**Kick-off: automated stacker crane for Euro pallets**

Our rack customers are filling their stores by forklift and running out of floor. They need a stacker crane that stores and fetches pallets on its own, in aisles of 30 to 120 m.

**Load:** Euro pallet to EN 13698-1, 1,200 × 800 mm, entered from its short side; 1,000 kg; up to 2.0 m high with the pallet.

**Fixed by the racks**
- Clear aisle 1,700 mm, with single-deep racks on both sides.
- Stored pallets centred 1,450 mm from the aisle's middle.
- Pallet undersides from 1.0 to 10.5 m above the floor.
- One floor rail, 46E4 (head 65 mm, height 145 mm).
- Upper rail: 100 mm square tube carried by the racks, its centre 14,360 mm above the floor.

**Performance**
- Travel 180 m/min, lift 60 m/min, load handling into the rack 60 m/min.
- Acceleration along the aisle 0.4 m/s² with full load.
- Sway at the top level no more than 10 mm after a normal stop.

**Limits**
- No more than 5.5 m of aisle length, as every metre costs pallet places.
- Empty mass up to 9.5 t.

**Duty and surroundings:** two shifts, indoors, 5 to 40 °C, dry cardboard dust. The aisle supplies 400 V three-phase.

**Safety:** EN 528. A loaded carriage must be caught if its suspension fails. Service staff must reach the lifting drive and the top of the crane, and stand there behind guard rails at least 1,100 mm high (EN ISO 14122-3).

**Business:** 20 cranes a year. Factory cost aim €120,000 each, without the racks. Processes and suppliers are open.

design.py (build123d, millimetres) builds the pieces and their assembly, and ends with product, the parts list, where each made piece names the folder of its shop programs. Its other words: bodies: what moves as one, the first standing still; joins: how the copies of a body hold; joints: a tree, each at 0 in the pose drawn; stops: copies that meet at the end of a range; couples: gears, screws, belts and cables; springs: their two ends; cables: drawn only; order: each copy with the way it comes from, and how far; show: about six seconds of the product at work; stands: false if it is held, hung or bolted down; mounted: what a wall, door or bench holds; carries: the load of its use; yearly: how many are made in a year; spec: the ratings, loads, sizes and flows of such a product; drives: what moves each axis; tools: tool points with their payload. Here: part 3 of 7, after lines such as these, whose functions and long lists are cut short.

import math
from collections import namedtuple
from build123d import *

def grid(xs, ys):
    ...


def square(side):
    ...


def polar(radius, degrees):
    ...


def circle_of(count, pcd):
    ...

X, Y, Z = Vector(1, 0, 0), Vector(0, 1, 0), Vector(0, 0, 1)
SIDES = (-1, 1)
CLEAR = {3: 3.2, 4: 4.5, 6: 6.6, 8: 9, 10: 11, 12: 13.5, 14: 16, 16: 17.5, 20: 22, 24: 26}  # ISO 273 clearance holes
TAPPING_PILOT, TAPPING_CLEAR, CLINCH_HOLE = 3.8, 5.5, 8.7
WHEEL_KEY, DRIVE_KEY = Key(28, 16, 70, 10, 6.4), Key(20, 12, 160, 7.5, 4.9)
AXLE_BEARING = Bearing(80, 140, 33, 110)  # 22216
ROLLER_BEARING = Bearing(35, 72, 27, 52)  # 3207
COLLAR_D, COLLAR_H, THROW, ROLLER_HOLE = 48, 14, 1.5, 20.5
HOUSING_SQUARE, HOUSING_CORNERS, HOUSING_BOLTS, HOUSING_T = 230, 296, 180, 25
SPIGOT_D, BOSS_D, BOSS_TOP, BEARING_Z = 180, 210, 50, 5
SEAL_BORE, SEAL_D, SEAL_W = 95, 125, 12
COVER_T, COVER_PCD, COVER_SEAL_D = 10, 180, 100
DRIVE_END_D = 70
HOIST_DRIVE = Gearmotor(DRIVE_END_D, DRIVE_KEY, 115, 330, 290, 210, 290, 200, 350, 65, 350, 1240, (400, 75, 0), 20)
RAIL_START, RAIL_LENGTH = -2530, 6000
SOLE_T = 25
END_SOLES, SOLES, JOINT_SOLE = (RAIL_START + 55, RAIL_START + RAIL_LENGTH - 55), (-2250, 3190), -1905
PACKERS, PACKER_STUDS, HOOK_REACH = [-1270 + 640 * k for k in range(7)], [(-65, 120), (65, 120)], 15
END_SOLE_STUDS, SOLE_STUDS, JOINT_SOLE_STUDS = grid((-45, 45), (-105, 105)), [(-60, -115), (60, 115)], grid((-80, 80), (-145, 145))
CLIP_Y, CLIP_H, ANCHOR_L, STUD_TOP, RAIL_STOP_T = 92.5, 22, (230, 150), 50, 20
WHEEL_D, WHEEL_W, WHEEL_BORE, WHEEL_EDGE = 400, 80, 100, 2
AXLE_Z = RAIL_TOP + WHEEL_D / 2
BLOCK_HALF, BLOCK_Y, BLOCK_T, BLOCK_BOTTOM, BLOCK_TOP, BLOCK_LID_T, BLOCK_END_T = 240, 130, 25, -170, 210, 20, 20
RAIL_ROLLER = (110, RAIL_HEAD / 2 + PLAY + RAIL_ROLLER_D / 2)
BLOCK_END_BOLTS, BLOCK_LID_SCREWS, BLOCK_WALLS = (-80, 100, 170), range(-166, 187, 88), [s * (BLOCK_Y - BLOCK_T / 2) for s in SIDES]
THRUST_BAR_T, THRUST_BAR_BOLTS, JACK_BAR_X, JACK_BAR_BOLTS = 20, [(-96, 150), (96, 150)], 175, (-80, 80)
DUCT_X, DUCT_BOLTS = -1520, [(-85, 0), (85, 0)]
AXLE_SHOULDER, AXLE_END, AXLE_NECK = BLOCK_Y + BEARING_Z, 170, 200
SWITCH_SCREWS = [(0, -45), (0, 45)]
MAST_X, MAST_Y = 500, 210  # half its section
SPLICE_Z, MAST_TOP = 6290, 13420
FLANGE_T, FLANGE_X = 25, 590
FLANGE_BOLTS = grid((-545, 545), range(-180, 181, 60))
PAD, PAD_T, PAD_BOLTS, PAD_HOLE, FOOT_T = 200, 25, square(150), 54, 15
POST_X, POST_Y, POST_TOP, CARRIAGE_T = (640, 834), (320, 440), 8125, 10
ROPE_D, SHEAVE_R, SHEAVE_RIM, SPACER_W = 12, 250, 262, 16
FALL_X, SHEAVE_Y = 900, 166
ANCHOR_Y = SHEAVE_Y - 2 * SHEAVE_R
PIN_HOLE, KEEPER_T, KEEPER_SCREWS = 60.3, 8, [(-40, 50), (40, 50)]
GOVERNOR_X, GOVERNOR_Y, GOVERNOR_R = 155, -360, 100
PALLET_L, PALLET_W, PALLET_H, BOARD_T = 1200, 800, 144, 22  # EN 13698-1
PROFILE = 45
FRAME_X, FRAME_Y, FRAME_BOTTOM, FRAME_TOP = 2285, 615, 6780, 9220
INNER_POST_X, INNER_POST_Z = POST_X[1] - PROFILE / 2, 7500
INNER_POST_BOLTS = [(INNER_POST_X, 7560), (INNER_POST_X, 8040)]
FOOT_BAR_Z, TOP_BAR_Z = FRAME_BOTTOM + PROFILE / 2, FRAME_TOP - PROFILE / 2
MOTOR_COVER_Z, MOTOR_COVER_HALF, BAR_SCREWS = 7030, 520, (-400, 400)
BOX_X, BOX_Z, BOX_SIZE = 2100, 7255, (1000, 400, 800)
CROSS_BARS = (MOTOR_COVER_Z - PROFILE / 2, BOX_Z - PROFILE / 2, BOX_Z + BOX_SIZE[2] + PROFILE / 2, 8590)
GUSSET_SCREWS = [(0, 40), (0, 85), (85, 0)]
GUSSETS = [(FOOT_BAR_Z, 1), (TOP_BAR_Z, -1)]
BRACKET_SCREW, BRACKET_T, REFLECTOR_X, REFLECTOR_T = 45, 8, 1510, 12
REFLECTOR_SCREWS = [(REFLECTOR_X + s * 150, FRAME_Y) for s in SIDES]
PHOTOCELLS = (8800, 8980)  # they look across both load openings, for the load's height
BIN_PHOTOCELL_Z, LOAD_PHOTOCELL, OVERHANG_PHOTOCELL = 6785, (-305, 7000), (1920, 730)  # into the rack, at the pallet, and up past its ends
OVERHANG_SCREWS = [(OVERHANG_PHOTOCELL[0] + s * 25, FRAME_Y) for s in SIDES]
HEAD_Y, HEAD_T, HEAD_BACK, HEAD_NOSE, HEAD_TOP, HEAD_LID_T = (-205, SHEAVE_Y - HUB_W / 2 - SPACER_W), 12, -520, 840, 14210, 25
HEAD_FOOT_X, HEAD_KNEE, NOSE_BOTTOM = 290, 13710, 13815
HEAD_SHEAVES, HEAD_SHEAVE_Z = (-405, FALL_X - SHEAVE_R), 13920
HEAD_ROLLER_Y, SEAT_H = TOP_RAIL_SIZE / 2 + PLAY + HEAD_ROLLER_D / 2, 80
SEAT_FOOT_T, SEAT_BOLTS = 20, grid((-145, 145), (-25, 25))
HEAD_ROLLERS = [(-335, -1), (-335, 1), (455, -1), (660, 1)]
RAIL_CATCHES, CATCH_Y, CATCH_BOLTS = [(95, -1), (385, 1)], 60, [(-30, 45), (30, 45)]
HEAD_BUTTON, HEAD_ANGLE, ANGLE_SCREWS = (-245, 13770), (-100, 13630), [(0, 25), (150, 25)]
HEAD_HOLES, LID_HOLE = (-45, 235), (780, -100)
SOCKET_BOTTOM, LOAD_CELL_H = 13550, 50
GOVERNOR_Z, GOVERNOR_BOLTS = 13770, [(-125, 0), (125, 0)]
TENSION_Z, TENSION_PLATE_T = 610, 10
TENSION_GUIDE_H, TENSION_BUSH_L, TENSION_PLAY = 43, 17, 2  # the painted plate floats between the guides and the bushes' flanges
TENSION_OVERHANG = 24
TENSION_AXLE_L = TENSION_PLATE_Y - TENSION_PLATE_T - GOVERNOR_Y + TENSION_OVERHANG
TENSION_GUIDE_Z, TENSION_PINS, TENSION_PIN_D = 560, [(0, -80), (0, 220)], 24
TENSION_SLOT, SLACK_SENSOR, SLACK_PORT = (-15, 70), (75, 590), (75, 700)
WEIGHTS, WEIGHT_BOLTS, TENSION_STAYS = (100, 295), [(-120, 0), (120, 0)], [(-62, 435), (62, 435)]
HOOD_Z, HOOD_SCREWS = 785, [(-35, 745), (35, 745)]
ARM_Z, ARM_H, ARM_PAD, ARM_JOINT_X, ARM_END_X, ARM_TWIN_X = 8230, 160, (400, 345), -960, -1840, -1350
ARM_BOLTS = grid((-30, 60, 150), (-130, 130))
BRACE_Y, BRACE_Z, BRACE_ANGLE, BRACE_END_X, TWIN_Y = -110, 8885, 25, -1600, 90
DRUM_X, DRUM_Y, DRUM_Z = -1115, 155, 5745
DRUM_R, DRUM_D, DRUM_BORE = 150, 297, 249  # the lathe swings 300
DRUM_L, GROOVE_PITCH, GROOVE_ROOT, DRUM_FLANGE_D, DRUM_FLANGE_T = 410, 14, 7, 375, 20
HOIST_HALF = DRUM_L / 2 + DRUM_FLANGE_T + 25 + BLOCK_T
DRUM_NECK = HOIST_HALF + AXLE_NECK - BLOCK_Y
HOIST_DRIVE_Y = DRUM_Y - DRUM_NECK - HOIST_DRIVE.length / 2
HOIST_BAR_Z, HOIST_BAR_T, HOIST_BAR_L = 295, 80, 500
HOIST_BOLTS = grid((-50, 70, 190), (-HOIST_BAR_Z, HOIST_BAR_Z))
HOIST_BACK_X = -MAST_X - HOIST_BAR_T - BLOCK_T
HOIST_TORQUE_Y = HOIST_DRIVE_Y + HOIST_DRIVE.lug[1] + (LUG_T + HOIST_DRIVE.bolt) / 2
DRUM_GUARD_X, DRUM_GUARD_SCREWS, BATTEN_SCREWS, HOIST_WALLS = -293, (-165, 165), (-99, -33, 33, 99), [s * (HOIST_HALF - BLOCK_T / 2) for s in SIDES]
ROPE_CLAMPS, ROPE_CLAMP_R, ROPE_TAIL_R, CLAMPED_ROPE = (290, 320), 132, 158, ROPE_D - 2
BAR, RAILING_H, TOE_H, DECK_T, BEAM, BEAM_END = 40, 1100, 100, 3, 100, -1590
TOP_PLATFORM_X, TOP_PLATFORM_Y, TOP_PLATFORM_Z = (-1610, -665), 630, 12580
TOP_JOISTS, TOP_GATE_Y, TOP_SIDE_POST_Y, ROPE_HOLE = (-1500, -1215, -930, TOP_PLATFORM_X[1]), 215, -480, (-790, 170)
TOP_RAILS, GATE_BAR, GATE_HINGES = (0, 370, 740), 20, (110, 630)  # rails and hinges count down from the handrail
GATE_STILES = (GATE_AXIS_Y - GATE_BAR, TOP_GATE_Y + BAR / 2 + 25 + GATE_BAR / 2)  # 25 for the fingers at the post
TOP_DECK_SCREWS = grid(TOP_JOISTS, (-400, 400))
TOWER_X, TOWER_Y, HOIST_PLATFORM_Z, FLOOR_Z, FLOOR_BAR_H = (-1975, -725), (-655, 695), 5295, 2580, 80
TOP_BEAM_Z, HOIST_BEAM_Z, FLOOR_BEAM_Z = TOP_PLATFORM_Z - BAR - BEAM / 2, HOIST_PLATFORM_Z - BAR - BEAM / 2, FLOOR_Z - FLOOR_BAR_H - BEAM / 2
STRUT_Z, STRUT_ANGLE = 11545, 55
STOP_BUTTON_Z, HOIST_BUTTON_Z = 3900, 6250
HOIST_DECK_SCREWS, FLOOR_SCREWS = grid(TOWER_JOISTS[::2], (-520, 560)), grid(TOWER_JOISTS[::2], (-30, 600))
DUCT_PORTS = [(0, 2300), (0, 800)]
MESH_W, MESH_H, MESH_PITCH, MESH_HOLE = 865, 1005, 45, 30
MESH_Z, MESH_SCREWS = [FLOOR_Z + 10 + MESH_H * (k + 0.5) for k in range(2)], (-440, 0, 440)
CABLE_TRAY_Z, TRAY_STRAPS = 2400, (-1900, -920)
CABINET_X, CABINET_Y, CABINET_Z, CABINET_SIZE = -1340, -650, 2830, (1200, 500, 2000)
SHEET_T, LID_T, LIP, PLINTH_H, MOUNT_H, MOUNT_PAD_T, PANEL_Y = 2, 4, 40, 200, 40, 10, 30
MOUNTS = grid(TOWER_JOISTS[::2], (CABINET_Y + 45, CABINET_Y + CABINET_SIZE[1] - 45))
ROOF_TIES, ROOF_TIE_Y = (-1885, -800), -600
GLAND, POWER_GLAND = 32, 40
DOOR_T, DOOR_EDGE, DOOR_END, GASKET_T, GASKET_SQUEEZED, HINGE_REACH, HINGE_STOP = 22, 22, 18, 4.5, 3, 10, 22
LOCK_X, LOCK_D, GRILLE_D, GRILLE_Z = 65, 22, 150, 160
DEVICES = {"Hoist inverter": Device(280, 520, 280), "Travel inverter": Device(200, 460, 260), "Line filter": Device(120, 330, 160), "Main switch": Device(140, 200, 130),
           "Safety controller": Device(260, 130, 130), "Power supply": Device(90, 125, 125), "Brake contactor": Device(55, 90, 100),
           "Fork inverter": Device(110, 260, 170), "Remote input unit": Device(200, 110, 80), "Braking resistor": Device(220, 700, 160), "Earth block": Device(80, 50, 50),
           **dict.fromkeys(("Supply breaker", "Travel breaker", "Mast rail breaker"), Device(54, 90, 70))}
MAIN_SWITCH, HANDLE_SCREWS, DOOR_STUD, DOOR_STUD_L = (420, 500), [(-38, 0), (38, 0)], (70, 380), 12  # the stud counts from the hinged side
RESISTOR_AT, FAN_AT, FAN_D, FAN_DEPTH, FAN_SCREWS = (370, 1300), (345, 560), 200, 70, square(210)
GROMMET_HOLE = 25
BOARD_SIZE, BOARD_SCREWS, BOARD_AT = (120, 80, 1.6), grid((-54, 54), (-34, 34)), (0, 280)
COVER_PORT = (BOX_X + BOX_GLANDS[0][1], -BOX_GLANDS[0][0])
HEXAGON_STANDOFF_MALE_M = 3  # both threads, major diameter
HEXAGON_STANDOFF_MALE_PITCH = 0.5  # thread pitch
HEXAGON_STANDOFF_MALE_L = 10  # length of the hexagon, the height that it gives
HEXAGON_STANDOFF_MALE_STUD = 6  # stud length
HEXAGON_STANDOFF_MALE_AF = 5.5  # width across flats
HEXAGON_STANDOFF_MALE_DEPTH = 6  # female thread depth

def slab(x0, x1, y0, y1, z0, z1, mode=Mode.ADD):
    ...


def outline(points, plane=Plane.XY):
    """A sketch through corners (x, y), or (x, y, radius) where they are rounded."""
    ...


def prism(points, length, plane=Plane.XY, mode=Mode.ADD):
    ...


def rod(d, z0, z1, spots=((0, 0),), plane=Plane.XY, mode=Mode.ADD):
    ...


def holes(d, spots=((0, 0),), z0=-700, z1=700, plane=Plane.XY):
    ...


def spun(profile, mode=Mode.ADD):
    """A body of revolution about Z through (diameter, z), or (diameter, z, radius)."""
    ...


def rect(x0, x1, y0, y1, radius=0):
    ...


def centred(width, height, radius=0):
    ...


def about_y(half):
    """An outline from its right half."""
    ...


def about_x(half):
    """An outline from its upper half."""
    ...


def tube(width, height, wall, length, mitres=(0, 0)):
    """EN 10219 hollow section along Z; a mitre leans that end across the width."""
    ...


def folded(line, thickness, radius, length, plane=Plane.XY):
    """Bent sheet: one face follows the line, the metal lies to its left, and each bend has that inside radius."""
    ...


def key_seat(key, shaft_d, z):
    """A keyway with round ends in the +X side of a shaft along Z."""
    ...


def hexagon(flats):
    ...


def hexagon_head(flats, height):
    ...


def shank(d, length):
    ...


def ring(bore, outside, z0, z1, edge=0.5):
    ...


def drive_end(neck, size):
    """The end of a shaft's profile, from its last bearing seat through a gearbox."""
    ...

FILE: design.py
def make_pallet():
    w, l = PALLET_W / 2, PALLET_L / 2
    runners, rows = [(-w, 100 - w), (-72.5, 72.5), (w - 100, w)], [(-l, 145 - l), (-72.5, 72.5), (l - 145, l)]
    with BuildPart() as p:
        for x0, x1 in runners:
            slab(x0, x1, -l, l, 0, BOARD_T)
            for y0, y1 in rows:
                slab(x0, x1, y0, y1, BOARD_T, PALLET_H - 2 * BOARD_T)
        for y0, y1 in rows:
            slab(-w, w, y0, y1, PALLET_H - 2 * BOARD_T, PALLET_H - BOARD_T)
        for x0, x1 in [(-w, 145 - w), (-214, -114), (-72.5, 72.5), (114, 214), (w - 145, w)]:
            slab(x0, x1, -l, l, PALLET_H - BOARD_T, PALLET_H)
        prism(about_y([(w - 17, -l), (w, 17 - l), (w, l - 17), (w - 17, l)]), PALLET_H, mode=Mode.INTERSECT)
    return p.part


# ---- Load frames

def profile_outline():
    h = PROFILE / 2
    side = about_x([(h, 5), (h - 4, 5), (h - 4, 10), (h - 8, 10), (10, 5.5)])
    side = [(h, 2 - h)] + [(x, -y) for x, y in side] + [(h, h - 2)]
    return [(x * c - y * s, x * s + y * c) for c, s in ((1, 0), (0, 1), (-1, 0), (0, -1)) for x, y in side]


def profile_bar(length, tapped_ends):
    """Slotted profile along Z; its core is tapped M10 at that many ends."""
    prism(profile_outline(), length)
    for z0 in (0, length - 34)[:tapped_ends]:
        holes(10, z0=z0, z1=z0 + 34)


def make_outer_post():
    along = lambda heights: [(0, z - FRAME_BOTTOM) for z in heights]
    with BuildPart() as p:
        profile_bar(FRAME_TOP - FRAME_BOTTOM, 0)
        holes(CLEAR[10], along((FOOT_BAR_Z, TOP_BAR_Z)), plane=Plane.YZ)
        holes(CLEAR[10], along(CROSS_BARS), plane=Plane.XZ)
        holes(8, along(z + PROFILE / 2 + BRACKET_SCREW for z in CROSS_BARS[2:]), plane=Plane.XZ)
        holes(8, along(z + s * dz for z, s in GUSSETS for _, dz in GUSSET_SCREWS[:2]), plane=Plane.XZ)
        holes(6, along(z + dz for z in PHOTOCELLS for _, dz in SWITCH_SCREWS), plane=Plane.YZ)
    return p.part


def make_inner_post():
    with BuildPart() as p:
        profile_bar(FRAME_TOP - INNER_POST_Z, 0)
        holes(CLEAR[8], [(0, z - INNER_POST_Z) for _, z in INNER_POST_BOLTS], plane=Plane.XZ)
        holes(CLEAR[10], [(0, TOP_BAR_Z - INNER_POST_Z)], plane=Plane.XZ)
        holes(8, [(0, FRAME_TOP - PROFILE - BRACKET_SCREW - INNER_POST_Z)], plane=Plane.XZ)
    return p.part


def make_side_bar(end, screws):
    start = FRAME_X - PROFILE / 2
    with BuildPart() as p:
        profile_bar(start - end, 2)
        holes(8, [(0, GUSSET_SCREWS[2][0] - PROFILE / 2)], plane=Plane.YZ)
        holes(8, [(0, start - x) for x, _ in screws], plane=Plane.XZ)
        if screws is REFLECTOR_SCREWS:
            holes(8, [(0, start - end - BRACKET_SCREW)], plane=Plane.YZ)
    return p.part


def make_overhang_plate():
    x, y = OVERHANG_PHOTOCELL
    with BuildPart() as p:
        prism([(x + dx, *rest) for dx, *rest in about_y([(40, FRAME_Y - 20, 5), (40, FRAME_Y + 25, 5), (20, y + 58, 5)])], 8)
        holes(CLEAR[8], OVERHANG_SCREWS)
        holes(6, [(x, y + dy) for _, dy in SWITCH_SCREWS])
    return p.part


def make_link_bar():
    with BuildPart() as p:
        profile_bar(FRAME_Y + PROFILE / 2 - POST_Y[0], 1)
        holes(CLEAR[10], [(0, FRAME_Y - POST_Y[0])], plane=Plane.YZ)
        holes(8, [(0, BRACKET_SCREW)], plane=Plane.XZ)
        holes(8, [(0, FRAME_Y - PROFILE / 2 - BRACKET_SCREW - POST_Y[0])], plane=Plane.YZ)
    return p.part


def make_cross_bar():
    length = 2 * FRAME_Y - PROFILE
    with BuildPart() as p:
        profile_bar(length, 2)
        holes(8, [(0, length / 2 + y) for y in BAR_SCREWS] + [(0, BRACKET_SCREW), (0, length - BRACKET_SCREW)], plane=Plane.XZ)
    return p.part


def make_corner_bracket():
    with BuildPart() as p:
        prism([(0, 0), (86, 0), (86, BRACKET_T), (BRACKET_T, 86), (0, 86)], 42, Plane.XY.offset(-21))
        slab(BRACKET_T, 86, BRACKET_T, 86, -17, 17, Mode.SUBTRACT)
        for plane in (Plane.XZ, Plane.YZ):
            holes(CLEAR[8], [(BRACKET_SCREW, 0)], plane=plane)
    return p.part


def make_reflector():
    with BuildPart() as p:
        prism(rect(REFLECTOR_X - 210, REFLECTOR_X + 210, FRAME_Y - 45, FRAME_Y + 12, 5), REFLECTOR_T)
        holes(CLEAR[8], REFLECTOR_SCREWS)
    return p.part


def make_frame_gusset():
    h = PROFILE / 2
    with BuildPart() as p:
        prism([(-h, -h, 3), (110, -h, 3), (110, h, 3), (h, 110, 3), (-h, 110, 3)], 4)
        holes(CLEAR[8], GUSSET_SCREWS)
    return p.part


def make_box_fender():
    with BuildPart() as p:
        prism([(-22, -22, 3), (130, -22, 3), (130, 65, 3), (22, 22, 3), (-22, 22, 3)], 4)
        holes(CLEAR[10])
    return p.part


def make_motor_cover():
    with BuildPart() as p:
        folded([(1940, 6785), (2000, 6785), (2080, MOTOR_COVER_Z), (FRAME_X + 20, MOTOR_COVER_Z)], 2, 2, 2 * MOTOR_COVER_HALF, Plane.XZ.offset(-MOTOR_COVER_HALF))
        holes(CLEAR[8], [(FRAME_X, y) for y in BAR_SCREWS], z1=FRAME_TOP)
        holes(GROMMET_HOLE, [COVER_PORT], z1=FRAME_TOP)
    return p.part


# ---- Mast head

def make_head_foot():
    with BuildPart() as p:
        prism(about_x([(HEAD_FOOT_X, MAST_Y - 1, 8), (MAST_X + 10, MAST_Y - 1), (MAST_X + 20, MAST_Y + 8), (FLANGE_X, MAST_Y + 8, 8)]), FLANGE_T)
        holes(CLEAR[24], [spot for spot in FLANGE_BOLTS if spot[0] > 0])
    return p.part


def make_head_side():
    foot = MAST_TOP + FLANGE_T
    with BuildPart() as p:
        prism([(HEAD_BACK, HEAD_TOP), (HEAD_BACK, HEAD_KNEE), (-470, foot), (-HEAD_FOOT_X, foot), (-HEAD_FOOT_X, MAST_TOP + 1), (HEAD_FOOT_X, MAST_TOP + 1), (HEAD_FOOT_X, foot),
               (MAST_X, foot), (MAST_X, HEAD_KNEE, 30), (HEAD_NOSE, NOSE_BOTTOM), (HEAD_NOSE, HEAD_TOP)], HEAD_T)
        holes(PIN_HOLE, grid(HEAD_SHEAVES, [HEAD_SHEAVE_Z]))
        holes(80, grid(HEAD_HOLES, [HEAD_SHEAVE_Z]))
        holes(10, [(x + dx, HEAD_SHEAVE_Z + dz) for x in HEAD_SHEAVES for dx, dz in KEEPER_SCREWS])
        holes(12, [(GOVERNOR_X + dx, GOVERNOR_Z + dz) for dx, dz in GOVERNOR_BOLTS])
        holes(4, [(HEAD_BUTTON[0], HEAD_BUTTON[1] + dz) for _, dz in SWITCH_SCREWS])
        holes(6, [(HEAD_ANGLE[0] + dx, HEAD_ANGLE[1] + dz) for dx, dz in ANGLE_SCREWS])
    return p.part


def make_head_web():
    with BuildPart() as p:
        slab(HEAD_Y[0] + HEAD_T, HEAD_Y[1] - HEAD_T, MAST_TOP + FLANGE_T, HEAD_TOP, 0, HEAD_T)
        holes(120, [(sum(HEAD_Y) / 2, HEAD_SHEAVE_Z + 150)])
    return p.part


def make_head_nose():
    with BuildPart() as p:
        prism([(HEAD_Y[1], HEAD_TOP), (HEAD_Y[1], NOSE_BOTTOM), (HEAD_Y[0], NOSE_BOTTOM), (HEAD_Y[0], 13940), (-255, 13960), (-255, 14130, 30), (-380, HEAD_TOP - 20), (-380, HEAD_TOP)], 20)
    return p.part

def make_head_lid():
    near, far = HEAD_Y[0] - 4, HEAD_Y[1]
    with BuildPart() as p:
        prism([(HEAD_BACK, near), (730, near), (770, -385, 10), (960, -385, 30), (995, -230, 30), (880, -70), (880, far), (840, -near), (HEAD_BACK, -near)], HEAD_LID_T)
        holes(CLEAR[24], [(FALL_X, ANCHOR_Y)])
        holes(40, [LID_HOLE])
        holes(12, [(x + dx, s * (CATCH_Y + dy)) for x, s in RAIL_CATCHES for dx, dy in CATCH_BOLTS])
        holes(12, [(x + dx, s * HEAD_ROLLER_Y + dy) for x, s in HEAD_ROLLERS for dx, dy in SEAT_BOLTS])
    return p.part


def make_roller_seat():
    with BuildPart() as p:
        slab(-45, 45, SEAT_FOOT_T, SEAT_H, -95, 95)
        holes(20, z1=35 - SEAT_H, plane=Plane.XZ)
    return p.part


def make_seat_foot():
    with BuildPart() as p:
        prism(centred(340, 90, 5), SEAT_FOOT_T)
        holes(CLEAR[12], SEAT_BOLTS)
    return p.part


def make_rail_catch():
    with BuildPart() as p:
        folded([(0, 150), (0, 0), (70, 0)], 8, 10, 100, Plane.YZ.offset(-50))
        holes(CLEAR[12], CATCH_BOLTS)
    return p.part


def make_head_angle():
    with BuildPart() as p:
        folded([(-45, 0), (0, 0), (0, 40)], 3, 3, 230, Plane.YZ.offset(-45))
        holes(CLEAR[6], ANGLE_SCREWS, plane=Plane.XZ)
    return p.part


def make_rope_socket():
    z = SOCKET_BOTTOM - HEAD_TOP - HEAD_LID_T
    with BuildPart() as p:
        rod(24, z + 330, 130)
        prism(about_y([(14, z), (14, z + 60), (9, z + 70), (9, z + 180), (22, z + 200), (38, z + 340, 10), (20, z + 380)]), 30, Plane.XZ.offset(-15))
        rod(20, -28, 28, [(0, z + 345)], Plane.XZ)
        for level in (z + 20, z + 75):  # the clips on the rope's dead end
            slab(-30, 18, -24, 24, level, level + 22)
    return p.part


def make_load_cell():
    with BuildPart() as p:
        ring(25, 66, 0, LOAD_CELL_H, 2)
    return p.part


def make_governor_frame():
    reach = HEAD_Y[0] - GOVERNOR_Y
    with BuildPart() as p:
        prism(centred(290, 100, 10), 8)
        rod(70, 8, reach - 16)
        rod(30, 10, reach + 16)
        rod(50, reach + 16, reach + 26)
        slab(-40, 40, 20, 165, 10, 90)
        slab(-50, 50, 118, 165, 10, reach + 25)  # pawl and switch
        holes(CLEAR[12], GOVERNOR_BOLTS)
    return p.part


def make_governor_sheave():
    with BuildPart() as p:
        spun(about_x([(30.1, 15.9), (2 * GOVERNOR_R + 10, 15.9), (2 * GOVERNOR_R + 10, 7), (2 * GOVERNOR_R - 6.4, 3)]))
    return p.part


def make_tension_axle():
    pulley = TENSION_AXLE_L - TENSION_OVERHANG
    with BuildPart() as p:
        rod(50, 0, TENSION_AXLE_L)
        spun(rect(30, 60, pulley - 16, pulley + 16), Mode.SUBTRACT)
        holes(16, z1=30)
        holes(16, z0=TENSION_AXLE_L - 30)
    return p.part


def make_tension_guide():
    with BuildPart() as p:
        slab(-30, 30, -50, 50, 0, TENSION_GUIDE_H)
        holes(12)
    return p.part


def make_tension_plate():
    (low, high), (x, z) = TENSION_SLOT, SLACK_SENSOR
    with BuildPart() as p:
        prism(about_y([(160, 50, 10), (160, 370), (50, 480), (50, 830, 15)]), TENSION_PLATE_T)
        prism(rect(x - GOVERNOR_X - 30, 0, z - high - 20, z - low - 5, 5), TENSION_PLATE_T)
        with BuildSketch():
            with Locations(*[(0, TENSION_GUIDE_Z + pin - (low + high) / 2) for _, pin in TENSION_PINS]):
                SlotCenterToCenter(high - low - 0.4, TENSION_PIN_D + 0.4, rotation=90)
        extrude(amount=TENSION_PLATE_T, mode=Mode.SUBTRACT)
        holes(CLEAR[16], [(0, TENSION_Z)])
        holes(CLEAR[12], [(dx, level) for dx, _ in WEIGHT_BOLTS for level in WEIGHTS])
    return p.part


def make_tension_stay():
    with BuildPart() as p:
        rod(25, 0, TENSION_AXLE_L)
        holes(12, z0=TENSION_AXLE_L - 30)
    return p.part


def make_tension_bush():
    neck = TENSION_PLATE_T + TENSION_PLAY
    with BuildPart() as p:
        spun([(12.5, 0), (TENSION_PIN_D, 0), (TENSION_PIN_D, neck), (44, neck), (44, TENSION_BUSH_L), (12.5, TENSION_BUSH_L)])
    return p.part


def make_tension_yoke():
    with BuildPart() as p:
        prism(about_y([(185, WEIGHTS[1] + 80), (130, 460, 15), (55, 480, 40), (55, 765, 8)]), 6)
        holes(CLEAR[16], [(0, TENSION_Z)])
        holes(CLEAR[12], TENSION_STAYS)
        holes(6, HOOD_SCREWS)
    return p.part


def make_tension_hood():
    with BuildPart() as p:
        folded([(50, -60), (50, 0), (-TENSION_OVERHANG - 8, 0), (-TENSION_OVERHANG - 8, -70)], 2, 2, 250, Plane.YZ.offset(-125))
        holes(20, [(s * GOVERNOR_R, 0) for s in SIDES])
        holes(CLEAR[6], [(x, z - HOOD_Z) for x, z in HOOD_SCREWS], 0, plane=Plane.XZ)
    return p.part


def make_tension_weight():
    with BuildPart() as p:
        prism(rect(-190, 190, 0, 190, 12), 160, Plane.XZ.offset(-80))
        holes(12, WEIGHT_BOLTS, z1=30)
    return p.part


# ---- Braced arm

def make_arm_plate(hole):
    with BuildPart() as p:
        prism(centred(*ARM_PAD, 10), PAD_T)
        holes(hole, ARM_BOLTS)
    return p.part


def make_arm_tube(width, length):
    with BuildPart() as p:
        tube(width, ARM_H, 5, length)
    return p.part


def make_arm_track(length):
    with BuildPart() as p:
        slab(-20, length, -65, 65, 0, FOOT_T)
    return p.part


def make_arm_joint_plate():
    with BuildPart() as p:
        prism(centred(180, 240, 10), FOOT_T)
        holes(30)
    return p.part


def make_arm_lug():
    with BuildPart() as p:
        prism(centred(TWIN_Y - BRACE_Y - 80, 130), FOOT_T)
    return p.part


def make_arm_table():
    with BuildPart() as p:
        prism([(ARM_END_X - 20, -175, 20), (BRACE_END_X - 30, -175, 20), (BRACE_END_X - 30, 60), (-1490, 360, 30), (-1515, 425, 30), (-1775, 455, 30), (ARM_END_X - 20, 140, 30)], FOOT_T)
        holes(32, [(-1745, -35), (-1730, 405), (-1545, 375)])
    return p.part


def make_arm_gusset():
    with BuildPart() as p:
        folded([(BRACE_Y - 40, ARM_Z + 50), (BRACE_Y - 85, ARM_Z + 50), (BRACE_Y - 85, 8045)], 5, 5, 260, Plane.YZ.offset(-900))
        prism([(-900, 8300), (-640, 8300), (-640, 8155), (-710, 8115), (-720, 8045), (-790, 8065), (-900, 8165)], 300, Plane.XZ, Mode.INTERSECT)
    return p.part


def make_arm_brace():
    with BuildPart() as p:
        tube(80, 80, 4, (-BRACE_END_X - MAST_X - PAD_T - FOOT_T) / math.cos(math.radians(BRACE_ANGLE)), (-BRACE_ANGLE, -BRACE_ANGLE))
    return p.part


def make_foot_plate():
    with BuildPart() as p:
        prism(centred(PAD, PAD, 8), FOOT_T)
        holes(PAD_HOLE)
        holes(CLEAR[16], PAD_BOLTS)
    return p.part


# ---- Hoist

def make_hoist_bar():
    with BuildPart() as p:
        prism(centred(HOIST_BAR_T, 100), HOIST_BAR_L)
        holes(20, [(0, HOIST_BAR_L / 2 - y) for y, z in HOIST_BOLTS if z > 0], z1=0, plane=Plane.YZ)
    return p.part


def make_hoist_back():
    near, far, top = DRUM_Y - HOIST_HALF - 15, DRUM_Y + HOIST_HALF + 15, HOIST_BAR_Z + 45
    with BuildPart() as p:
        prism(about_x([(HOIST_TORQUE_Y - 10, 110), (near, 110, 20), (near, top, 10), (240, top), (far, 235)]), BLOCK_T)
        prism(rect(-20, 330, -160, 160, 60), BLOCK_T, mode=Mode.SUBTRACT)
        holes(CLEAR[20], HOIST_BOLTS)
    return p.part


def make_hoist_cheek():
    with BuildPart() as p:
        prism(about_x([(-150, 130, 30), (DRUM_GUARD_X, 130), (DRUM_GUARD_X, 200), (HOIST_BACK_X - DRUM_X, 220)]), BLOCK_T)
        holes(SPIGOT_D)
        slab(DRUM_GUARD_X, 0, -50, 50, 0, BLOCK_T, Mode.SUBTRACT)  # with the housings off, the drum comes out this way
        holes(200, [(310, 0)])
        holes(16, square(HOUSING_BOLTS))
        holes(8, grid(DRUM_GUARD_SCREWS, [BLOCK_T / 2]), z1=DRUM_GUARD_X + 22, plane=Plane.YZ)
    return p.part


def make_hoist_torque_plate():
    with BuildPart() as p:
        prism(about_x([(HOIST_DRIVE.lug[0] - 45, 60, 25), (HOIST_BACK_X - DRUM_X, 100)]), BLOCK_T)
        holes(20, [(HOIST_DRIVE.lug[0], 0)])
    return p.part


def make_drum():
    turns = DRUM_L // (2 * GROOVE_PITCH) + 2
    root, lean = DRUM_R - ROPE_D / 2, math.tan(math.radians(30))
    flank = [(radius, (GROOVE_PITCH - GROOVE_ROOT) / 2 - lean * (radius - root)) for radius in (root - 1, DRUM_D / 2)]  # root and straight flanks all touch the rope
    with BuildPart() as ridge:
        with BuildLine():
            Helix(GROOVE_PITCH, GROOVE_PITCH, DRUM_R)
        sweep(outline(about_x(flank), Plane.XZ), is_frenet=True)
    with BuildPart() as p:
        rod(2 * root, -DRUM_L, DRUM_L)
        for k in range(-turns, turns - 1):
            with Locations((0, 0, (k + 0.5) * GROOVE_PITCH)):
                add(ridge.part)
        rod(DRUM_FLANGE_D, -DRUM_L / 2, DRUM_L / 2, mode=Mode.INTERSECT)
        holes(DRUM_BORE)
    return p.part


def make_drum_flange():
    with BuildPart() as p:
        rod(DRUM_FLANGE_D, 0, DRUM_FLANGE_T)
        holes(SEAL_BORE + 0.4)
        with BuildSketch():
            SlotArc(Edge.make_circle(ROPE_TAIL_R, start_angle=200, end_angle=270), 18)  # the rope's end passes to its clamps
        extrude(amount=DRUM_FLANGE_T, mode=Mode.SUBTRACT)
        holes(12, [polar(ROPE_CLAMP_R, a) for a in ROPE_CLAMPS])
    return p.part


def make_drum_shaft():
    seat, shoulder = AXLE_BEARING.bore + 0.02, HOIST_HALF + BEARING_Z
    far, end = shoulder + AXLE_END - AXLE_SHOULDER, drive_end(DRUM_NECK, HOIST_DRIVE)
    with BuildPart() as p:
        spun([(0, -far), (seat - 2, -far), (seat, 1 - far), (seat, -shoulder), (SEAL_BORE - 3, -shoulder), (SEAL_BORE, 4 - shoulder),
              (SEAL_BORE, shoulder - 4), (SEAL_BORE - 3, shoulder), (seat, shoulder), *end])
        key_seat(DRIVE_KEY, DRIVE_END_D, DRUM_Y - HOIST_DRIVE_Y)
        holes(20, z0=end[-1][1] - 50)
    return p.part


def make_rope_clamp():
    with BuildPart() as p:
        prism([(-16, 0), (18, 0), (18, CLAMPED_ROPE), (34, CLAMPED_ROPE), (34, 20), (12, 20), (12, 10), (-16, 10)], 40, Plane.XZ.offset(-20))
        holes(CLEAR[12])
    return p.part


def make_drum_guard():
    with BuildPart() as p:
        folded([(DRUM_GUARD_X, 1), (DRUM_GUARD_X, 215), (-95, 215), (10, 330)], 2, 2, 2 * HOIST_HALF, Plane.XZ.offset(-HOIST_HALF))
        prism(rect(-190, -112, -DRUM_L / 2, DRUM_L / 2, 15), 400, mode=Mode.SUBTRACT)
        holes(CLEAR[8], grid(HOIST_WALLS, DRUM_GUARD_SCREWS + BATTEN_SCREWS), plane=Plane.YZ)
    return p.part


def make_drum_apron():
    with BuildPart() as p:
        prism(rect(-HOIST_HALF, HOIST_HALF, -230, -1, 3), 2)
        holes(CLEAR[8], grid(HOIST_WALLS, DRUM_GUARD_SCREWS + BATTEN_SCREWS))
    return p.part


def make_guard_batten():
    with BuildPart() as p:
        prism(centred(10, BLOCK_T), 250, Plane.XY.offset(-125))
        holes(8, grid([0], BATTEN_SCREWS), plane=Plane.YZ)
    return p.part


# ---- Platforms and cage

def make_rail_bar(length, screws=()):
    with BuildPart() as p:
        tube(BAR, BAR, 2, length)
        if screws:
            holes(TAPPING_PILOT, [(0, z - BAR / 2) for z in screws], z1=0, plane=Plane.XZ)
    return p.part


def make_button_post():
    with BuildPart() as p:
        tube(BAR, BAR, 2, RAILING_H)
        holes(TAPPING_PILOT, [(0, HOIST_BUTTON_Z + dz - HOIST_PLATFORM_Z) for _, dz in SWITCH_SCREWS], z0=0, plane=Plane.YZ)
    return p.part


def make_railing_strap():
    with BuildPart() as p:
        prism(centred(100, 30, 3), 4)
    return p.part


def make_gate_bar(length):
    with BuildPart() as p:
        tube(GATE_BAR, GATE_BAR, 2, length)
    return p.part


def make_gate_stop():
    h, y = GATE_BAR / 2, GATE_STILES[1]
    with BuildPart() as p:  # it swings out of the way with the gate
        prism([(-h, y + h), (-h, y - h), (-BAR / 2, y - h), (-BAR / 2, TOP_GATE_Y), (-BAR, TOP_GATE_Y, 8), (-BAR, y + h, 15)], 6)
    return p.part


def make_gate_hinge_pin():
    with BuildPart() as p:
        spun([(0, -55), (16, -55), (16, 0), (9, 0), (9, 50.2), (16, 50.2), (16, 55), (0, 55)])
        slab(-3, 3, 0, GATE_BAR / 2, -55, -1)
    return p.part


def make_gate_hinge_sleeve():
    with BuildPart() as p:
        rod(16, 0, 50)
        slab(-3, 3, -GATE_BAR / 2, 0, 0, 50)
        holes(9.1)
    return p.part


def make_floor_sill():
    with BuildPart() as p:
        tube(BAR, FLOOR_BAR_H, 3, TOWER_X[1] - TOWER_X[0] + BAR)
    return p.part


def make_floor_joist():
    start = TOWER_Y[1] - BAR / 2
    with BuildPart() as p:
        tube(BAR, FLOOR_BAR_H, 4, TOWER_Y[1] - TOWER_Y[0] - BAR)
        holes(4, [(0, start - y) for _, y in FLOOR_SCREWS[:2]], z1=0, plane=Plane.XZ)
        holes(CLEAR[10], [(0, start - y) for _, y in MOUNTS[:2]], z1=0, plane=Plane.XZ)
    return p.part


def make_mount_pad():
    with BuildPart() as p:
        prism(centred(56, 56, 8), MOUNT_PAD_T)
        holes(10)
    return p.part


def make_cage_post():
    spots = [(0, z + dz - FLOOR_Z) for z in MESH_Z for dz in MESH_SCREWS]
    with BuildPart() as p:
        tube(BAR, BAR, 2, HOIST_PLATFORM_Z - BAR - FLOOR_Z)
        holes(TAPPING_PILOT, spots, z1=0, plane=Plane.XZ)
        holes(TAPPING_PILOT, spots, z1=0, plane=Plane.YZ)
        holes(TAPPING_PILOT, [(0, STOP_BUTTON_Z + dz - FLOOR_Z) for _, dz in SWITCH_SCREWS], z0=0, plane=Plane.YZ)
    return p.part


def make_platform_beam():
    with BuildPart() as p:
        tube(BEAM, BEAM, 4, -BEAM_END - MAST_X - PAD_T - FOOT_T)
    return p.part


def make_platform_strut():
    with BuildPart() as p:
        tube(60, 60, 3, (TOP_BEAM_Z - BEAM / 2 - STRUT_Z) / math.sin(math.radians(STRUT_ANGLE)), (STRUT_ANGLE, STRUT_ANGLE - 90))
    return p.part


def make_duct():
    foot = AXLE_Z + BLOCK_TOP + BLOCK_LID_T + FOOT_T
    with BuildPart() as p:
        tube(BEAM, BEAM, 4, FLOOR_BEAM_Z - BEAM / 2 - foot)
        holes(GROMMET_HOLE, [(y, z - foot) for y, z in DUCT_PORTS], z1=0, plane=Plane.YZ)
    return p.part


def make_duct_foot():
    with BuildPart() as p:
        prism(centred(220, 130, 10), FOOT_T)
        holes(CLEAR[16], DUCT_BOLTS)
    return p.part


def make_toe_board(length):
    with BuildPart() as p:
        slab(0, length, 0, TOE_H, 0, DECK_T)
    return p.part


def make_top_deck():
    edge = BAR / 2 + 1
    with BuildPart() as p:
        prism(rect(TOP_PLATFORM_X[0] + edge, TOP_PLATFORM_X[1] + BAR / 2, edge - TOP_PLATFORM_Y, TOP_PLATFORM_Y - edge, 5), 5)
        with Locations(*[(TOP_PLATFORM_X[1], y) for y in (TOP_SIDE_POST_Y, TOP_GATE_Y)]):
            Box(2 * edge, 2 * edge, 10, mode=Mode.SUBTRACT)
        holes(170, [ROPE_HOLE])
        holes(TAPPING_CLEAR, TOP_DECK_SCREWS)
    return p.part


def make_tower_deck(near, d, screws, glands):
    edge = BAR / 2 + 1
    with BuildPart() as p:
        prism(rect(TOWER_X[0] + edge, TOWER_X[1] - edge, near + edge, TOWER_Y[1] - edge, 5), 5)
        holes(d, screws)
        if glands:
            holes(POWER_GLAND, [(CABINET_X + x, CABINET_Y + y) for x, y in glands])
    return p.part


def make_mesh_panel():
    with BuildPart() as p:
        with BuildSketch():
            RectangleRounded(MESH_W + 30, MESH_H - 5, 3)
            with GridLocations(MESH_PITCH, MESH_PITCH, (MESH_W - BAR) // MESH_PITCH, (MESH_H - BAR) // MESH_PITCH):
                Rectangle(MESH_HOLE, MESH_HOLE, mode=Mode.SUBTRACT)
            with Locations(*grid((-MESH_W / 2, MESH_W / 2), MESH_SCREWS)):
                Circle(TAPPING_CLEAR / 2, mode=Mode.SUBTRACT)
        extrude(amount=SHEET_T)
    return p.part


def make_cable_tray():
    with BuildPart() as p:
        folded([(0, 50), (0, 0), (300, 0), (300, 25)], SHEET_T, 2, TOWER_X[1] - TOWER_X[0] + BAR, Plane.YZ.offset(TOWER_X[0] - BAR))
    return p.part


def make_tray_strap():
    with BuildPart() as p:
        prism(rect(-25, 25, CABLE_TRAY_Z - 60, FLOOR_Z - 30, 5), 5)
    return p.part


# ---- Cabinet and carriage enclosure: width along X, back at y = 0, floor at z = 0

def door_sides(size):
    """The sides on which an enclosure's leaves are hinged."""
    return SIDES if size == CABINET_SIZE else (-1,)


def door_bay(size, s):
    """The hinged and the free edge of the bay that a leaf shuts."""
    return s * size[0] / 2, -s * size[0] / 2 * (size != CABINET_SIZE)


def door_fittings(size, s):
    """Where a leaf has its locks, its grilles and its earth stud."""
    (hinged, free), count = door_bay(size, s), math.ceil(size[2] / 1000)
    return ([(free + s * LOCK_X, size[2] * (k + 0.5) / count) for k in range(count)], grid([(hinged + free) / 2], (GRILLE_Z, size[2] - GRILLE_Z)),
            (hinged - s * DOOR_STUD[0], DOOR_STUD[1]))


def device_screws(name, x=0, z=0):
    return [(x, z + s * (DEVICES[name].height / 2 + 12)) for s in SIDES]


def make_shell(size, cooled):
    w, depth, height = size[0] / 2, size[1] - DOOR_T, size[2]
    with BuildPart() as p:
        folded([(LIP - w, depth), (-w, depth), (-w, 0), (w, 0), (w, depth), (w - LIP, depth)], SHEET_T, 2, height - 2 * LID_T, Plane.XY.offset(LID_T))
        if cooled:
            holes(TAPPING_PILOT, device_screws("Braking resistor", *RESISTOR_AT) + [(FAN_AT[0] + y, FAN_AT[1] + z) for y, z in FAN_SCREWS], z0=0, plane=Plane.YZ)
            holes(FAN_D, [FAN_AT], z0=0, plane=Plane.YZ)
            holes(30, [RESISTOR_AT], z0=0, plane=Plane.YZ)
    return p.part


def make_lid(size, glands, power_glands, d, screws):
    with BuildPart() as p:
        prism(rect(-size[0] / 2, size[0] / 2, 0, size[1] - SHEET_T, 4), LID_T)
        for hole, spots in ((GLAND, glands), (POWER_GLAND + 0.2, power_glands), (d, screws)):
            if spots:
                holes(hole, spots)
    return p.part


def make_door_sill(size):
    with BuildPart() as p:
        slab(LIP - size[0] / 2, size[0] / 2 - LIP, 0, LIP - LID_T, 0, SHEET_T)
    return p.part


def make_mullion():
    with BuildPart() as p:
        folded([(LIP, 0), (16, 0), (0, -16), (-16, 0), (-LIP, 0)], SHEET_T, 2, CABINET_SIZE[2] - 2 * LIP)
    return p.part


def make_door_gasket(size):
    hinged, free = door_bay(size, 1)
    with BuildPart() as p:  # the leaf's folded edge squeezes it by a third
        prism(centred(hinged - free - 2 * DOOR_EDGE + 3, size[2] - 2 * DOOR_END + 10), GASKET_T)
        prism(centred(hinged - free - 2 * LIP + 10, size[2] - 2 * LIP + 20), GASKET_T, mode=Mode.SUBTRACT)
    return p.part


def make_door(size, s):
    (x0, x1), (z0, z1), back = sorted(door_bay(size, s)), (DOOR_END, size[2] - DOOR_END), DOOR_T - GASKET_SQUEEZED
    x0, x1, relief = x0 + DOOR_EDGE, x1 - DOOR_EDGE, 2 * SHEET_T + 0.5
    locks, grilles, stud = door_fittings(size, s)
    with BuildPart() as p:
        folded([(x0, back), (x0, 0), (x1, 0), (x1, back)], SHEET_T, 2, z1 - z0 - 2 * relief, Plane.XZ.offset(relief - z1))
        folded([(z0, back), (z0, 0), (z1, 0), (z1, back)], SHEET_T, 2, x1 - x0 - 2 * relief, Plane.YZ.offset(x0 + relief))
        holes(LOCK_D + 0.2, locks)
        holes(GRILLE_D, grilles)
        holes(6, [stud])
        if s > 0:
            holes(22, [MAIN_SWITCH])
            holes(TAPPING_PILOT, [(MAIN_SWITCH[0] + x, MAIN_SWITCH[1] + z) for x, z in HANDLE_SCREWS])
    return p.part


def make_door_hinge_pin():
    with BuildPart() as p:
        spun([(0, -55), (16, -55), (16, 0), (9, 0), (9, 50.2), (16, 50.2), (16, 55), (0, 55)])
        slab(-3, 3, -HINGE_REACH, 0, -55, -1)
        prism([(0, 0), (7.8, 0), polar(7.8, 45), (0, 7.8)], HINGE_STOP)  # the stop
    return p.part


def make_door_hinge_sleeve():
    with BuildPart() as p:
        rod(16, 0, 50)
        slab(-HINGE_REACH, 0, -3, 3, HINGE_STOP + 1, 50)
        slab(-8, 8, 0, 8, 0, HINGE_STOP + 0.2, Mode.SUBTRACT)
        holes(9.1)
    return p.part


def make_lock_barrel():
    back = -DOOR_T - SHEET_T
    with BuildPart() as p:
        spun([(12.1, back - 4), (LOCK_D, back - 4), (LOCK_D, -5), (30, -5), (30, -SHEET_T), (LOCK_D, -SHEET_T), (LOCK_D, 8), (16.1, 8), (16.1, -4), (12.1, -4)])
        slab(-6, LOCK_D, -6, LOCK_D, back - 4, back, Mode.SUBTRACT)  # its walls stop the cam
    return p.part


def make_lock_cam():
    back = -DOOR_T - SHEET_T
    with BuildPart() as p:
        spun([(0, back - 4), (12, back - 4), (12, -4), (16, -4), (16, 0), (0, 0)])
        prism(centred(8, 8), 7)
        prism(about_y([(8, back - 4), (8, back - 2.5), (2, back)]), 40, Plane.YZ)  # the tongue's ramps draw the leaf onto its gasket
    return p.part


def make_thin_nut(d, flats, height):
    with BuildPart() as p:
        hexagon_head(flats, height)
        holes(d)
    return p.part


def make_filter_grille():
    d = GRILLE_D
    with BuildPart() as p:
        spun([(0, 5), (d + 12, 5, 2), (d + 12, 0), (d, 0), (d, -SHEET_T), (d + 1.2, -SHEET_T), (d - 1, -14), (d - 3, -14), (d - 3, 3), (0, 3)])
        with BuildSketch():
            with GridLocations(0, 10, 1, 10):
                SlotOverall(105, 5)
        extrude(amount=5, mode=Mode.SUBTRACT)
    return p.part


def make_panel(size, devices):
    w = size[0] / 2 - 90
    with BuildPart() as p:
        folded([(w, SHEET_T), (w, PANEL_Y), (-w, PANEL_Y), (-w, SHEET_T)], 3, 3, size[2] - 280, Plane.XY.offset(200))
        holes(CLINCH_HOLE, [spot for device in devices for spot in device_screws(*device)], plane=Plane.XZ)
        if size == BOX_SIZE:
            holes(3, [(BOARD_AT[0] + x, BOARD_AT[1] + z) for x, z in BOARD_SCREWS], plane=Plane.XZ)
    return p.part


def make_plinth_side():
    with BuildPart() as p:
        folded([(0, 0), (0, -PLINTH_H), (75, -PLINTH_H)], 4, 4, CABINET_SIZE[0] - 8, Plane.YZ.offset(4 - CABINET_SIZE[0] / 2))
        holes(CLEAR[10], [(x - CABINET_X, y - CABINET_Y) for x, y in MOUNTS[::2]])
    return p.part


def make_plinth_end():
    with BuildPart() as p:
        slab(0, CABINET_SIZE[1], -PLINTH_H, 0, 0, 4)
    return p.part


def make_cabinet_mount():
    with BuildPart() as p:
        rod(50, 0, MOUNT_H)
        shank(10, 28)
        holes(10, z0=MOUNT_H - 13)
    return p.part


def make_roof_tie():
    y, z = TOWER_Y[0] + BAR / 2, CABINET_Z + CABINET_SIZE[2] + MOUNT_H
    with BuildPart() as p:
        folded([(y, HOIST_PLATFORM_Z - BAR), (y, z), (y + 70, z)], 5, 5, 110, Plane.YZ.offset(-55))
        holes(CLEAR[10], [(0, ROOF_TIE_Y)], z1=HOIST_PLATFORM_Z)
        with BuildSketch(Plane.XZ):
            with Locations((0, z + 190)), GridLocations(60, 110, 2, 3):
                SlotOverall(80, 11, rotation=90)
        extrude(amount=-y, mode=Mode.SUBTRACT)
    return p.part


def make_cable_gland(d, bore, reach):
    with BuildPart() as p:
        prism(hexagon(math.floor(1.15 * d)), 8)
        spun([(0, -reach), (d, -reach), (d, 8), (d + 3, 8), (d + 3, d + 3, 4), (0, d + 3)])
        holes(bore)
    return p.part


def make_grommet(wall, d=GROMMET_HOLE):
    with BuildPart() as p:
        spun([(d - 4.5, -wall - 4), (d - 1, -wall - 4), (d + 2, -wall), (d, -wall), (d, 0), (d + 7, 0), (d + 7, 3, 2), (d - 4.5, 3)])
    return p.part


def make_cabinet_fan():
    with BuildPart() as p:  # frame and impeller as one
        prism(centred(240, 240, 10), 3)
        rod(FAN_D + 10, 0, FAN_DEPTH)
        holes(FAN_D)
        rod(90, 0, FAN_DEPTH)
        with PolarLocations(FAN_D / 4 + 2, 9):
            Box(FAN_D / 2, 3, FAN_DEPTH, align=(Align.CENTER, Align.CENTER, Align.MIN))
        for d in range(106, FAN_D - 10, 20):
            spun(rect(d, d + 4, FAN_DEPTH - 4, FAN_DEPTH))
        holes(TAPPING_CLEAR, FAN_SCREWS)
    return p.part


def make_device(name):
    width, height, depth = DEVICES[name]
    with BuildPart() as p:
        prism(centred(40, height + 46, 4), 3)
        prism(centred(width, height, 4), depth)
        slab(-width / 4, width / 4, height / 8, height / 3, depth - 2, depth, Mode.SUBTRACT)
        with Locations(*[(0, -height * k / 12, depth) for k in range(5)]):
            Box(0.7 * width, height / 30, 8, mode=Mode.SUBTRACT)
        holes(CLEAR[6], device_screws(name))
        if name == "Main switch":
            rod(8, depth - 10, CABINET_SIZE[1] - PANEL_Y - 10)  # its shaft enters the handle as the door shuts
    return p.part


def make_stop_button(width, hole):
    with BuildPart() as p:
        prism(centred(36, 106, 5), 4)
        prism(centred(width, 68, 6), 53)
        spun([(0, 53), (29.5, 53), (29.5, 73), (40, 73), (40, 92, 10), (0, 92)])
        holes(hole, SWITCH_SCREWS)
    return p.part


def make_main_switch_handle():
    with BuildPart() as p:  # plate and grip as one
        prism(centred(90, 70, 6), 3)
        rod(60, 0, 20)
        prism(centred(18, 66, 6), 45)
        spun([(0, 0), (20, 0), (20, -16), (14, -16), (9, -13), (9, -8), (0, -8)])
        holes(TAPPING_CLEAR, HANDLE_SCREWS)
    return p.part


def make_earth_stud():
    with BuildPart() as p:
        spun([(0, 0), (6, 0), (6, DOOR_STUD_L - 0.6), (4.8, DOOR_STUD_L), (0, DOOR_STUD_L)])
    return p.part


def make_relay_board():
    with BuildPart() as p:
        prism(centred(*BOARD_SIZE[:2]), BOARD_SIZE[2])
        holes(CLEAR[3], BOARD_SCREWS)
    return p.part


def make_hexagon_standoff_male_standoff():
    up, down = (Align.CENTER, Align.CENTER, Align.MIN), (Align.CENTER, Align.CENTER, Align.MAX)
    with BuildPart() as standoff:
        Cylinder(0.59 * HEXAGON_STANDOFF_MALE_AF, HEXAGON_STANDOFF_MALE_L, align=up)
        chamfer(standoff.edges().filter_by(GeomType.CIRCLE), 0.08 * HEXAGON_STANDOFF_MALE_AF)  # turned ends, which cut the hexagon's corners
        with BuildSketch():
            RegularPolygon(HEXAGON_STANDOFF_MALE_AF / 2, 6, major_radius=False, rotation=30)
        extrude(amount=HEXAGON_STANDOFF_MALE_L, mode=Mode.INTERSECT)
        with Locations((0, 0, HEXAGON_STANDOFF_MALE_L)):
            Cylinder(HEXAGON_STANDOFF_MALE_M / 2, HEXAGON_STANDOFF_MALE_DEPTH, align=down, mode=Mode.SUBTRACT)  # female thread, at its major diameter
        Cylinder(HEXAGON_STANDOFF_MALE_M / 2 - 0.65 * HEXAGON_STANDOFF_MALE_PITCH, 1.5 * HEXAGON_STANDOFF_MALE_PITCH, align=down)  # undercut
        with Locations((0, 0, -1.5 * HEXAGON_STANDOFF_MALE_PITCH)):
            Cylinder(HEXAGON_STANDOFF_MALE_M / 2, HEXAGON_STANDOFF_MALE_STUD - 1.5 * HEXAGON_STANDOFF_MALE_PITCH, align=down)  # stud
        chamfer(standoff.edges().group_by(Axis.Z)[0], 0.6 * HEXAGON_STANDOFF_MALE_PITCH)
    return standoff.part


# ---- Where each copy goes, on which body, joined to what, and in which order

SLAB = Vector(0, 0, ANCHOR_L[0] - STUD_TOP)  # the named heights count from the concrete slab; the product's z = 0 is at the tips of the anchor studs in it
PLACES, BODIES, STOP_BLOCKS = {}, {"aisle": []}, {}
JOINS, JOINTS, COUPLES, STOPS, SPRINGS, CABLES = [], [], [], [], [], []


def at(x=0, y=0, z=0, up=Z, along=None):
    """The place whose own Z points `up` and whose own X points `along`."""
    return Location(Plane((x, y, z), along or (Y if abs(up.X) > 0.9 else X), up))


def xz(y, x=0, z=0):
    """For a plate drawn in (x, z): it lies from y toward -Y."""
    return at(x, y, z, -Y)


def yz(x, y=0, z=0):
    """For a plate drawn in (y, z): it lies from x toward +X."""
    return at(x, y, z, X)


class Group:
    """Pieces that are built together, in a frame of their own, and then go on as one."""

    def __init__(self, name, body, frame=Location()):
        self.name, self.body, self.frame, self.steps = name, body, frame, []

    def point(self, x=0, y=0, z=0):
        return (self.frame * Pos(x, y, z)).position

    def way(self, way):
        return self.point(*way) - self.point()

    def copy(self, piece, place, body=None):
        PLACES.setdefault(piece, []).append(Pos(SLAB) * self.frame * place)
        name = f"{piece}-{len(PLACES[piece])}"
        BODIES.setdefault(body or self.body, []).append(name)
        return name

    def step(self, names, way, travel):
        """`way` is a direction, or a list of moves from the place outward."""
        way_in = {"path": [self.way(move) for move in way]} if isinstance(way, list) else {"from": self.way(way), "travel": travel}
        self.steps.append({"put": list(names), **(way_in if self.steps else {})})

    def put(self, piece, places=Location(), way=Z, travel=600, body=None, **joins):
        """One step: a copy at each place, coming from `way`; weld=[...], press=[...] and so on name what it is joined to."""
        names = [self.copy(piece, place, body) for place in (places if isinstance(places, list) else [places])]
        JOINS.extend([name, other, kind] for name in names for kind, others in joins.items() for other in others)
        self.step(names, way, travel)
        return names

    def fasten(self, piece, face, spots=((0, 0),), body=None):
        """Screws or nuts that bear on a face, at those spots of it."""
        return self.put(piece, [face * Pos(x, y, 0) for x, y in spots], Plane(face).z_dir, 130 if "M24" in piece else 90, body)

    def take(self, group, way, travel=600):
        self.steps.append({"group": group.name, "steps": group.steps})
        self.step(["@" + group.name], way, travel)

    def hinge(self, name, on, place=Location(), **more):
        place = self.frame * place
        JOINTS.append({"name": name, "type": "hinge", "on": on, "moves": name, "at": place.position + SLAB, "axis": Plane(place).z_dir, **more})

    def bearing(self, kind, place, inner_body, outer_body, way):
        rings = [self.copy(f"{kind} bearing inner ring", place, inner_body), self.copy(f"{kind} bearing outer ring", place, outer_body)]
        self.step(rings, way, 450)
        return rings

def fit_roller(host, piece, place, through=0):
    """A guide roller on its eccentric; place is the mouth of its hole, with X along the track, and the bolt may come `through` a plate."""
    name, top = f"{piece.lower()} {len(PLACES.get(piece, [])) + 1}", COLLAR_H + ROLLER_BEARING.width
    unit = Group(name, name, host.frame * place * Pos(-THROW, 0, 0))
    roller = unit.put(piece)
    if piece in ("Rail roller", "Head roller"):
        roller = unit.put("Roller hub", travel=60, press=roller)
    inner, outer = unit.bearing("Roller", at(z=COLLAR_H), host.body, name, Z)
    JOINS.append([outer, roller[0], "press"])
    unit.put("Roller circlip", at(z=top), Z, 60, snap=roller)
    eccentric = unit.put("Eccentric pin" if through else "Eccentric bush", way=-Z, travel=60, body=host.body)
    if through:
        JOINS.append([inner, eccentric[0], "press"])
        unit.put("Eccentric circlip", at(z=top + 0.05), Z, 60, host.body, snap=eccentric)
    unit.hinge(name, host.body)  # its track turns it; it has no couple
    host.take(unit, Plane(place).z_dir, 100)
    host.fasten("Roller bolt", place * (at(z=-through, up=-Z) if through else at(z=top)))


def fit_housing(host, face, shaft, shaft_body, shaft_passes):
    """A sealed and covered bearing housing on the outer face of a plate."""
    out = Plane(face).z_dir
    unit = Group(f"housing {len(PLACES.get('Bearing housing', [])) + 1}", host.body, host.frame * face)
    housing = unit.put("Bearing housing")
    unit.put("Axle seal", at(z=3 - HOUSING_T), -Z, 60, press=housing)
    host.take(unit, out, 500)
    host.fasten("Bolt M16x50", face * Pos(0, 0, HOUSING_T), square(HOUSING_BOLTS))
    inner, outer = host.bearing("Axle", face * Pos(0, 0, BEARING_Z), shaft_body, host.body, out)
    JOINS.extend([[inner, shaft, "press"], [outer, housing[0], "press"]])
    cover = host.put("Open bearing cover" if shaft_passes else "Bearing cover", face * Pos(0, 0, BOSS_TOP), out, 450)
    host.fasten("Bolt M8x25", face * Pos(0, 0, BOSS_TOP + COVER_T), circle_of(4, COVER_PCD))
    if shaft_passes:
        host.put("Cover seal", face * at(z=BOSS_TOP + COVER_T, up=-Z), out, 450, press=cover)


def fit_gearmotor(host, kind, size, place, shaft_body, way):
    rotor, motor = f"{kind.lower()} rotor", place * Pos(size.offset, 0, 0)
    parts = [host.copy(f"{kind} gearbox", place), host.copy(f"{kind} gearbox output", place * at(up=Y, along=Z), shaft_body), host.copy(f"{kind} motor rotor", motor, rotor)]
    parts.append(host.copy(f"{kind} torque bush", place * at(*size.lug, Z if size.lug[2] else Y)))
    host.step(parts + [host.copy(f"{kind} motor {part}", motor) for part in ("stator", "brake", "encoder", "cowl")], way, 700)
    host.hinge(rotor, host.body, motor)


def slide(name, on, moves, point, axis, span, **more):
    JOINTS.append({"name": name, "type": "slide", "on": on, "moves": moves, "at": SLAB + point, "axis": axis, "range": span, **more})


def cable(d, finish, through):
    CABLES.append({"d": d, "finish": finish, "through": [[body, SLAB + point, way] for body, point, way in through]})


site = Group("site", "crane")


def lay_floor_rail():
    plates = [("End sole plate", END_SOLES, END_SOLE_STUDS, "Long anchor stud"), ("Sole plate", SOLES, SOLE_STUDS, "Anchor stud"),
              ("Joint sole plate", [JOINT_SOLE], JOINT_SOLE_STUDS, "Anchor stud"), ("Rail packer", PACKERS, PACKER_STUDS, "Anchor stud")]
    held = []
    for piece, xs, studs, stud in plates:
        spots = [(x + dx, y) for x in xs for dx, y in studs]
        soles = site.put(piece, [at(x) for x in xs], body="aisle")
        if xs == END_SOLES:
            for x, sole in zip((RAIL_START - RAIL_STOP_T, RAIL_START + RAIL_LENGTH), soles):
                site.put("Rail end stop", yz(x, z=SOLE_T), body="aisle", weld=[sole])
        if xs == PACKERS:
            for x, sole in zip(xs, soles):
                site.put("Rail hook", yz(x - SOLE_T / 2, z=SOLE_T), body="aisle", weld=[sole])
        held += soles + site.put(stud, [at(x, y, STUD_TOP) for x, y in spots], body="aisle")
        site.fasten("Nut M16", at(z=SOLE_T), spots, "aisle")
    site.put("Floor rail", yz(RAIL_START, z=SOLE_T), [Y * (HOOK_REACH + 3), Z * 600], body="aisle")
    spots = grid((*SOLES, JOINT_SOLE), (-CLIP_Y, CLIP_Y)) + grid(PACKERS, [CLIP_Y])
    site.put("Rail clip", [at(x, y, SOLE_T, along=X * (y / CLIP_Y)) for x, y in spots], body="aisle")
    site.fasten("Bolt M16x45", at(z=SOLE_T + CLIP_H), spots, "aisle")
    return held


def wheel_block(name, frame, driven):
    block = Group(f"{name} block", "crane", frame)
    flange = block.put("Block flange", yz(-BLOCK_HALF, z=-AXLE_Z))
    sides = block.put("Block side", [xz(BLOCK_T - BLOCK_Y), xz(BLOCK_Y)], X, weld=flange)
    pads = [at(RAIL_ROLLER[0], s * RAIL_ROLLER[1], BLOCK_BOTTOM, -Z) for s in SIDES]
    for pad, side in zip(pads, sides):
        block.put("Roller pad", pad, -Z, weld=[side])
    block.put("Block end", yz(BLOCK_HALF - BLOCK_END_T), X)
    block.fasten("Bolt M12x40", yz(BLOCK_HALF), grid(BLOCK_WALLS, BLOCK_END_BOLTS))
    block.put("Block lid", at(z=BLOCK_TOP))
    block.fasten("Screw M10x35", at(z=BLOCK_TOP + BLOCK_LID_T), grid(BLOCK_LID_SCREWS, BLOCK_WALLS))
    on_axle = at(up=-Y, along=Z)
    wheel = block.put("Wheel", on_axle, -Z, body=name)
    shaft = Group(f"{name} axle", name, frame * on_axle)
    axle = shaft.put("Drive axle" if driven else "Idler axle", press=wheel)
    shaft.put("Wheel key", at(WHEEL_BORE / 2 - WHEEL_KEY.shaft, up=X, along=Z), X, 60)
    block.take(shaft, -Y)
    for s in SIDES:
        fit_housing(block, at(y=s * BLOCK_Y, up=Y * s), axle[0], name, driven and s < 0)
        block.put("Thrust bar", outward(s, BLOCK_Y, THRUST_BAR_T), Y * s)
        block.put("Bolt M16x45", [at(x, s * (BLOCK_Y + THRUST_BAR_T), z, Y * s) for x, z in THRUST_BAR_BOLTS], Y * s, 90)
        block.put("Jack bar", at(JACK_BAR_X, s * (BLOCK_Y + HOUSING_T / 2)), Y * s)
        block.put("Bolt M12x40", [at(JACK_BAR_X, s * (BLOCK_Y + HOUSING_T), z, Y * s) for z in JACK_BAR_BOLTS], Y * s, 90)
        block.fasten("Bolt M12x80", at(HOUSING_SQUARE / 2 + 80, s * (BLOCK_Y + HOUSING_T / 2), 0, X, Z))
    for pad in pads:
        fit_roller(block, "Rail roller", pad * Pos(0, 0, BLOCK_T))
    site.hinge(name, "crane", at(*frame.position, Y))
    return block
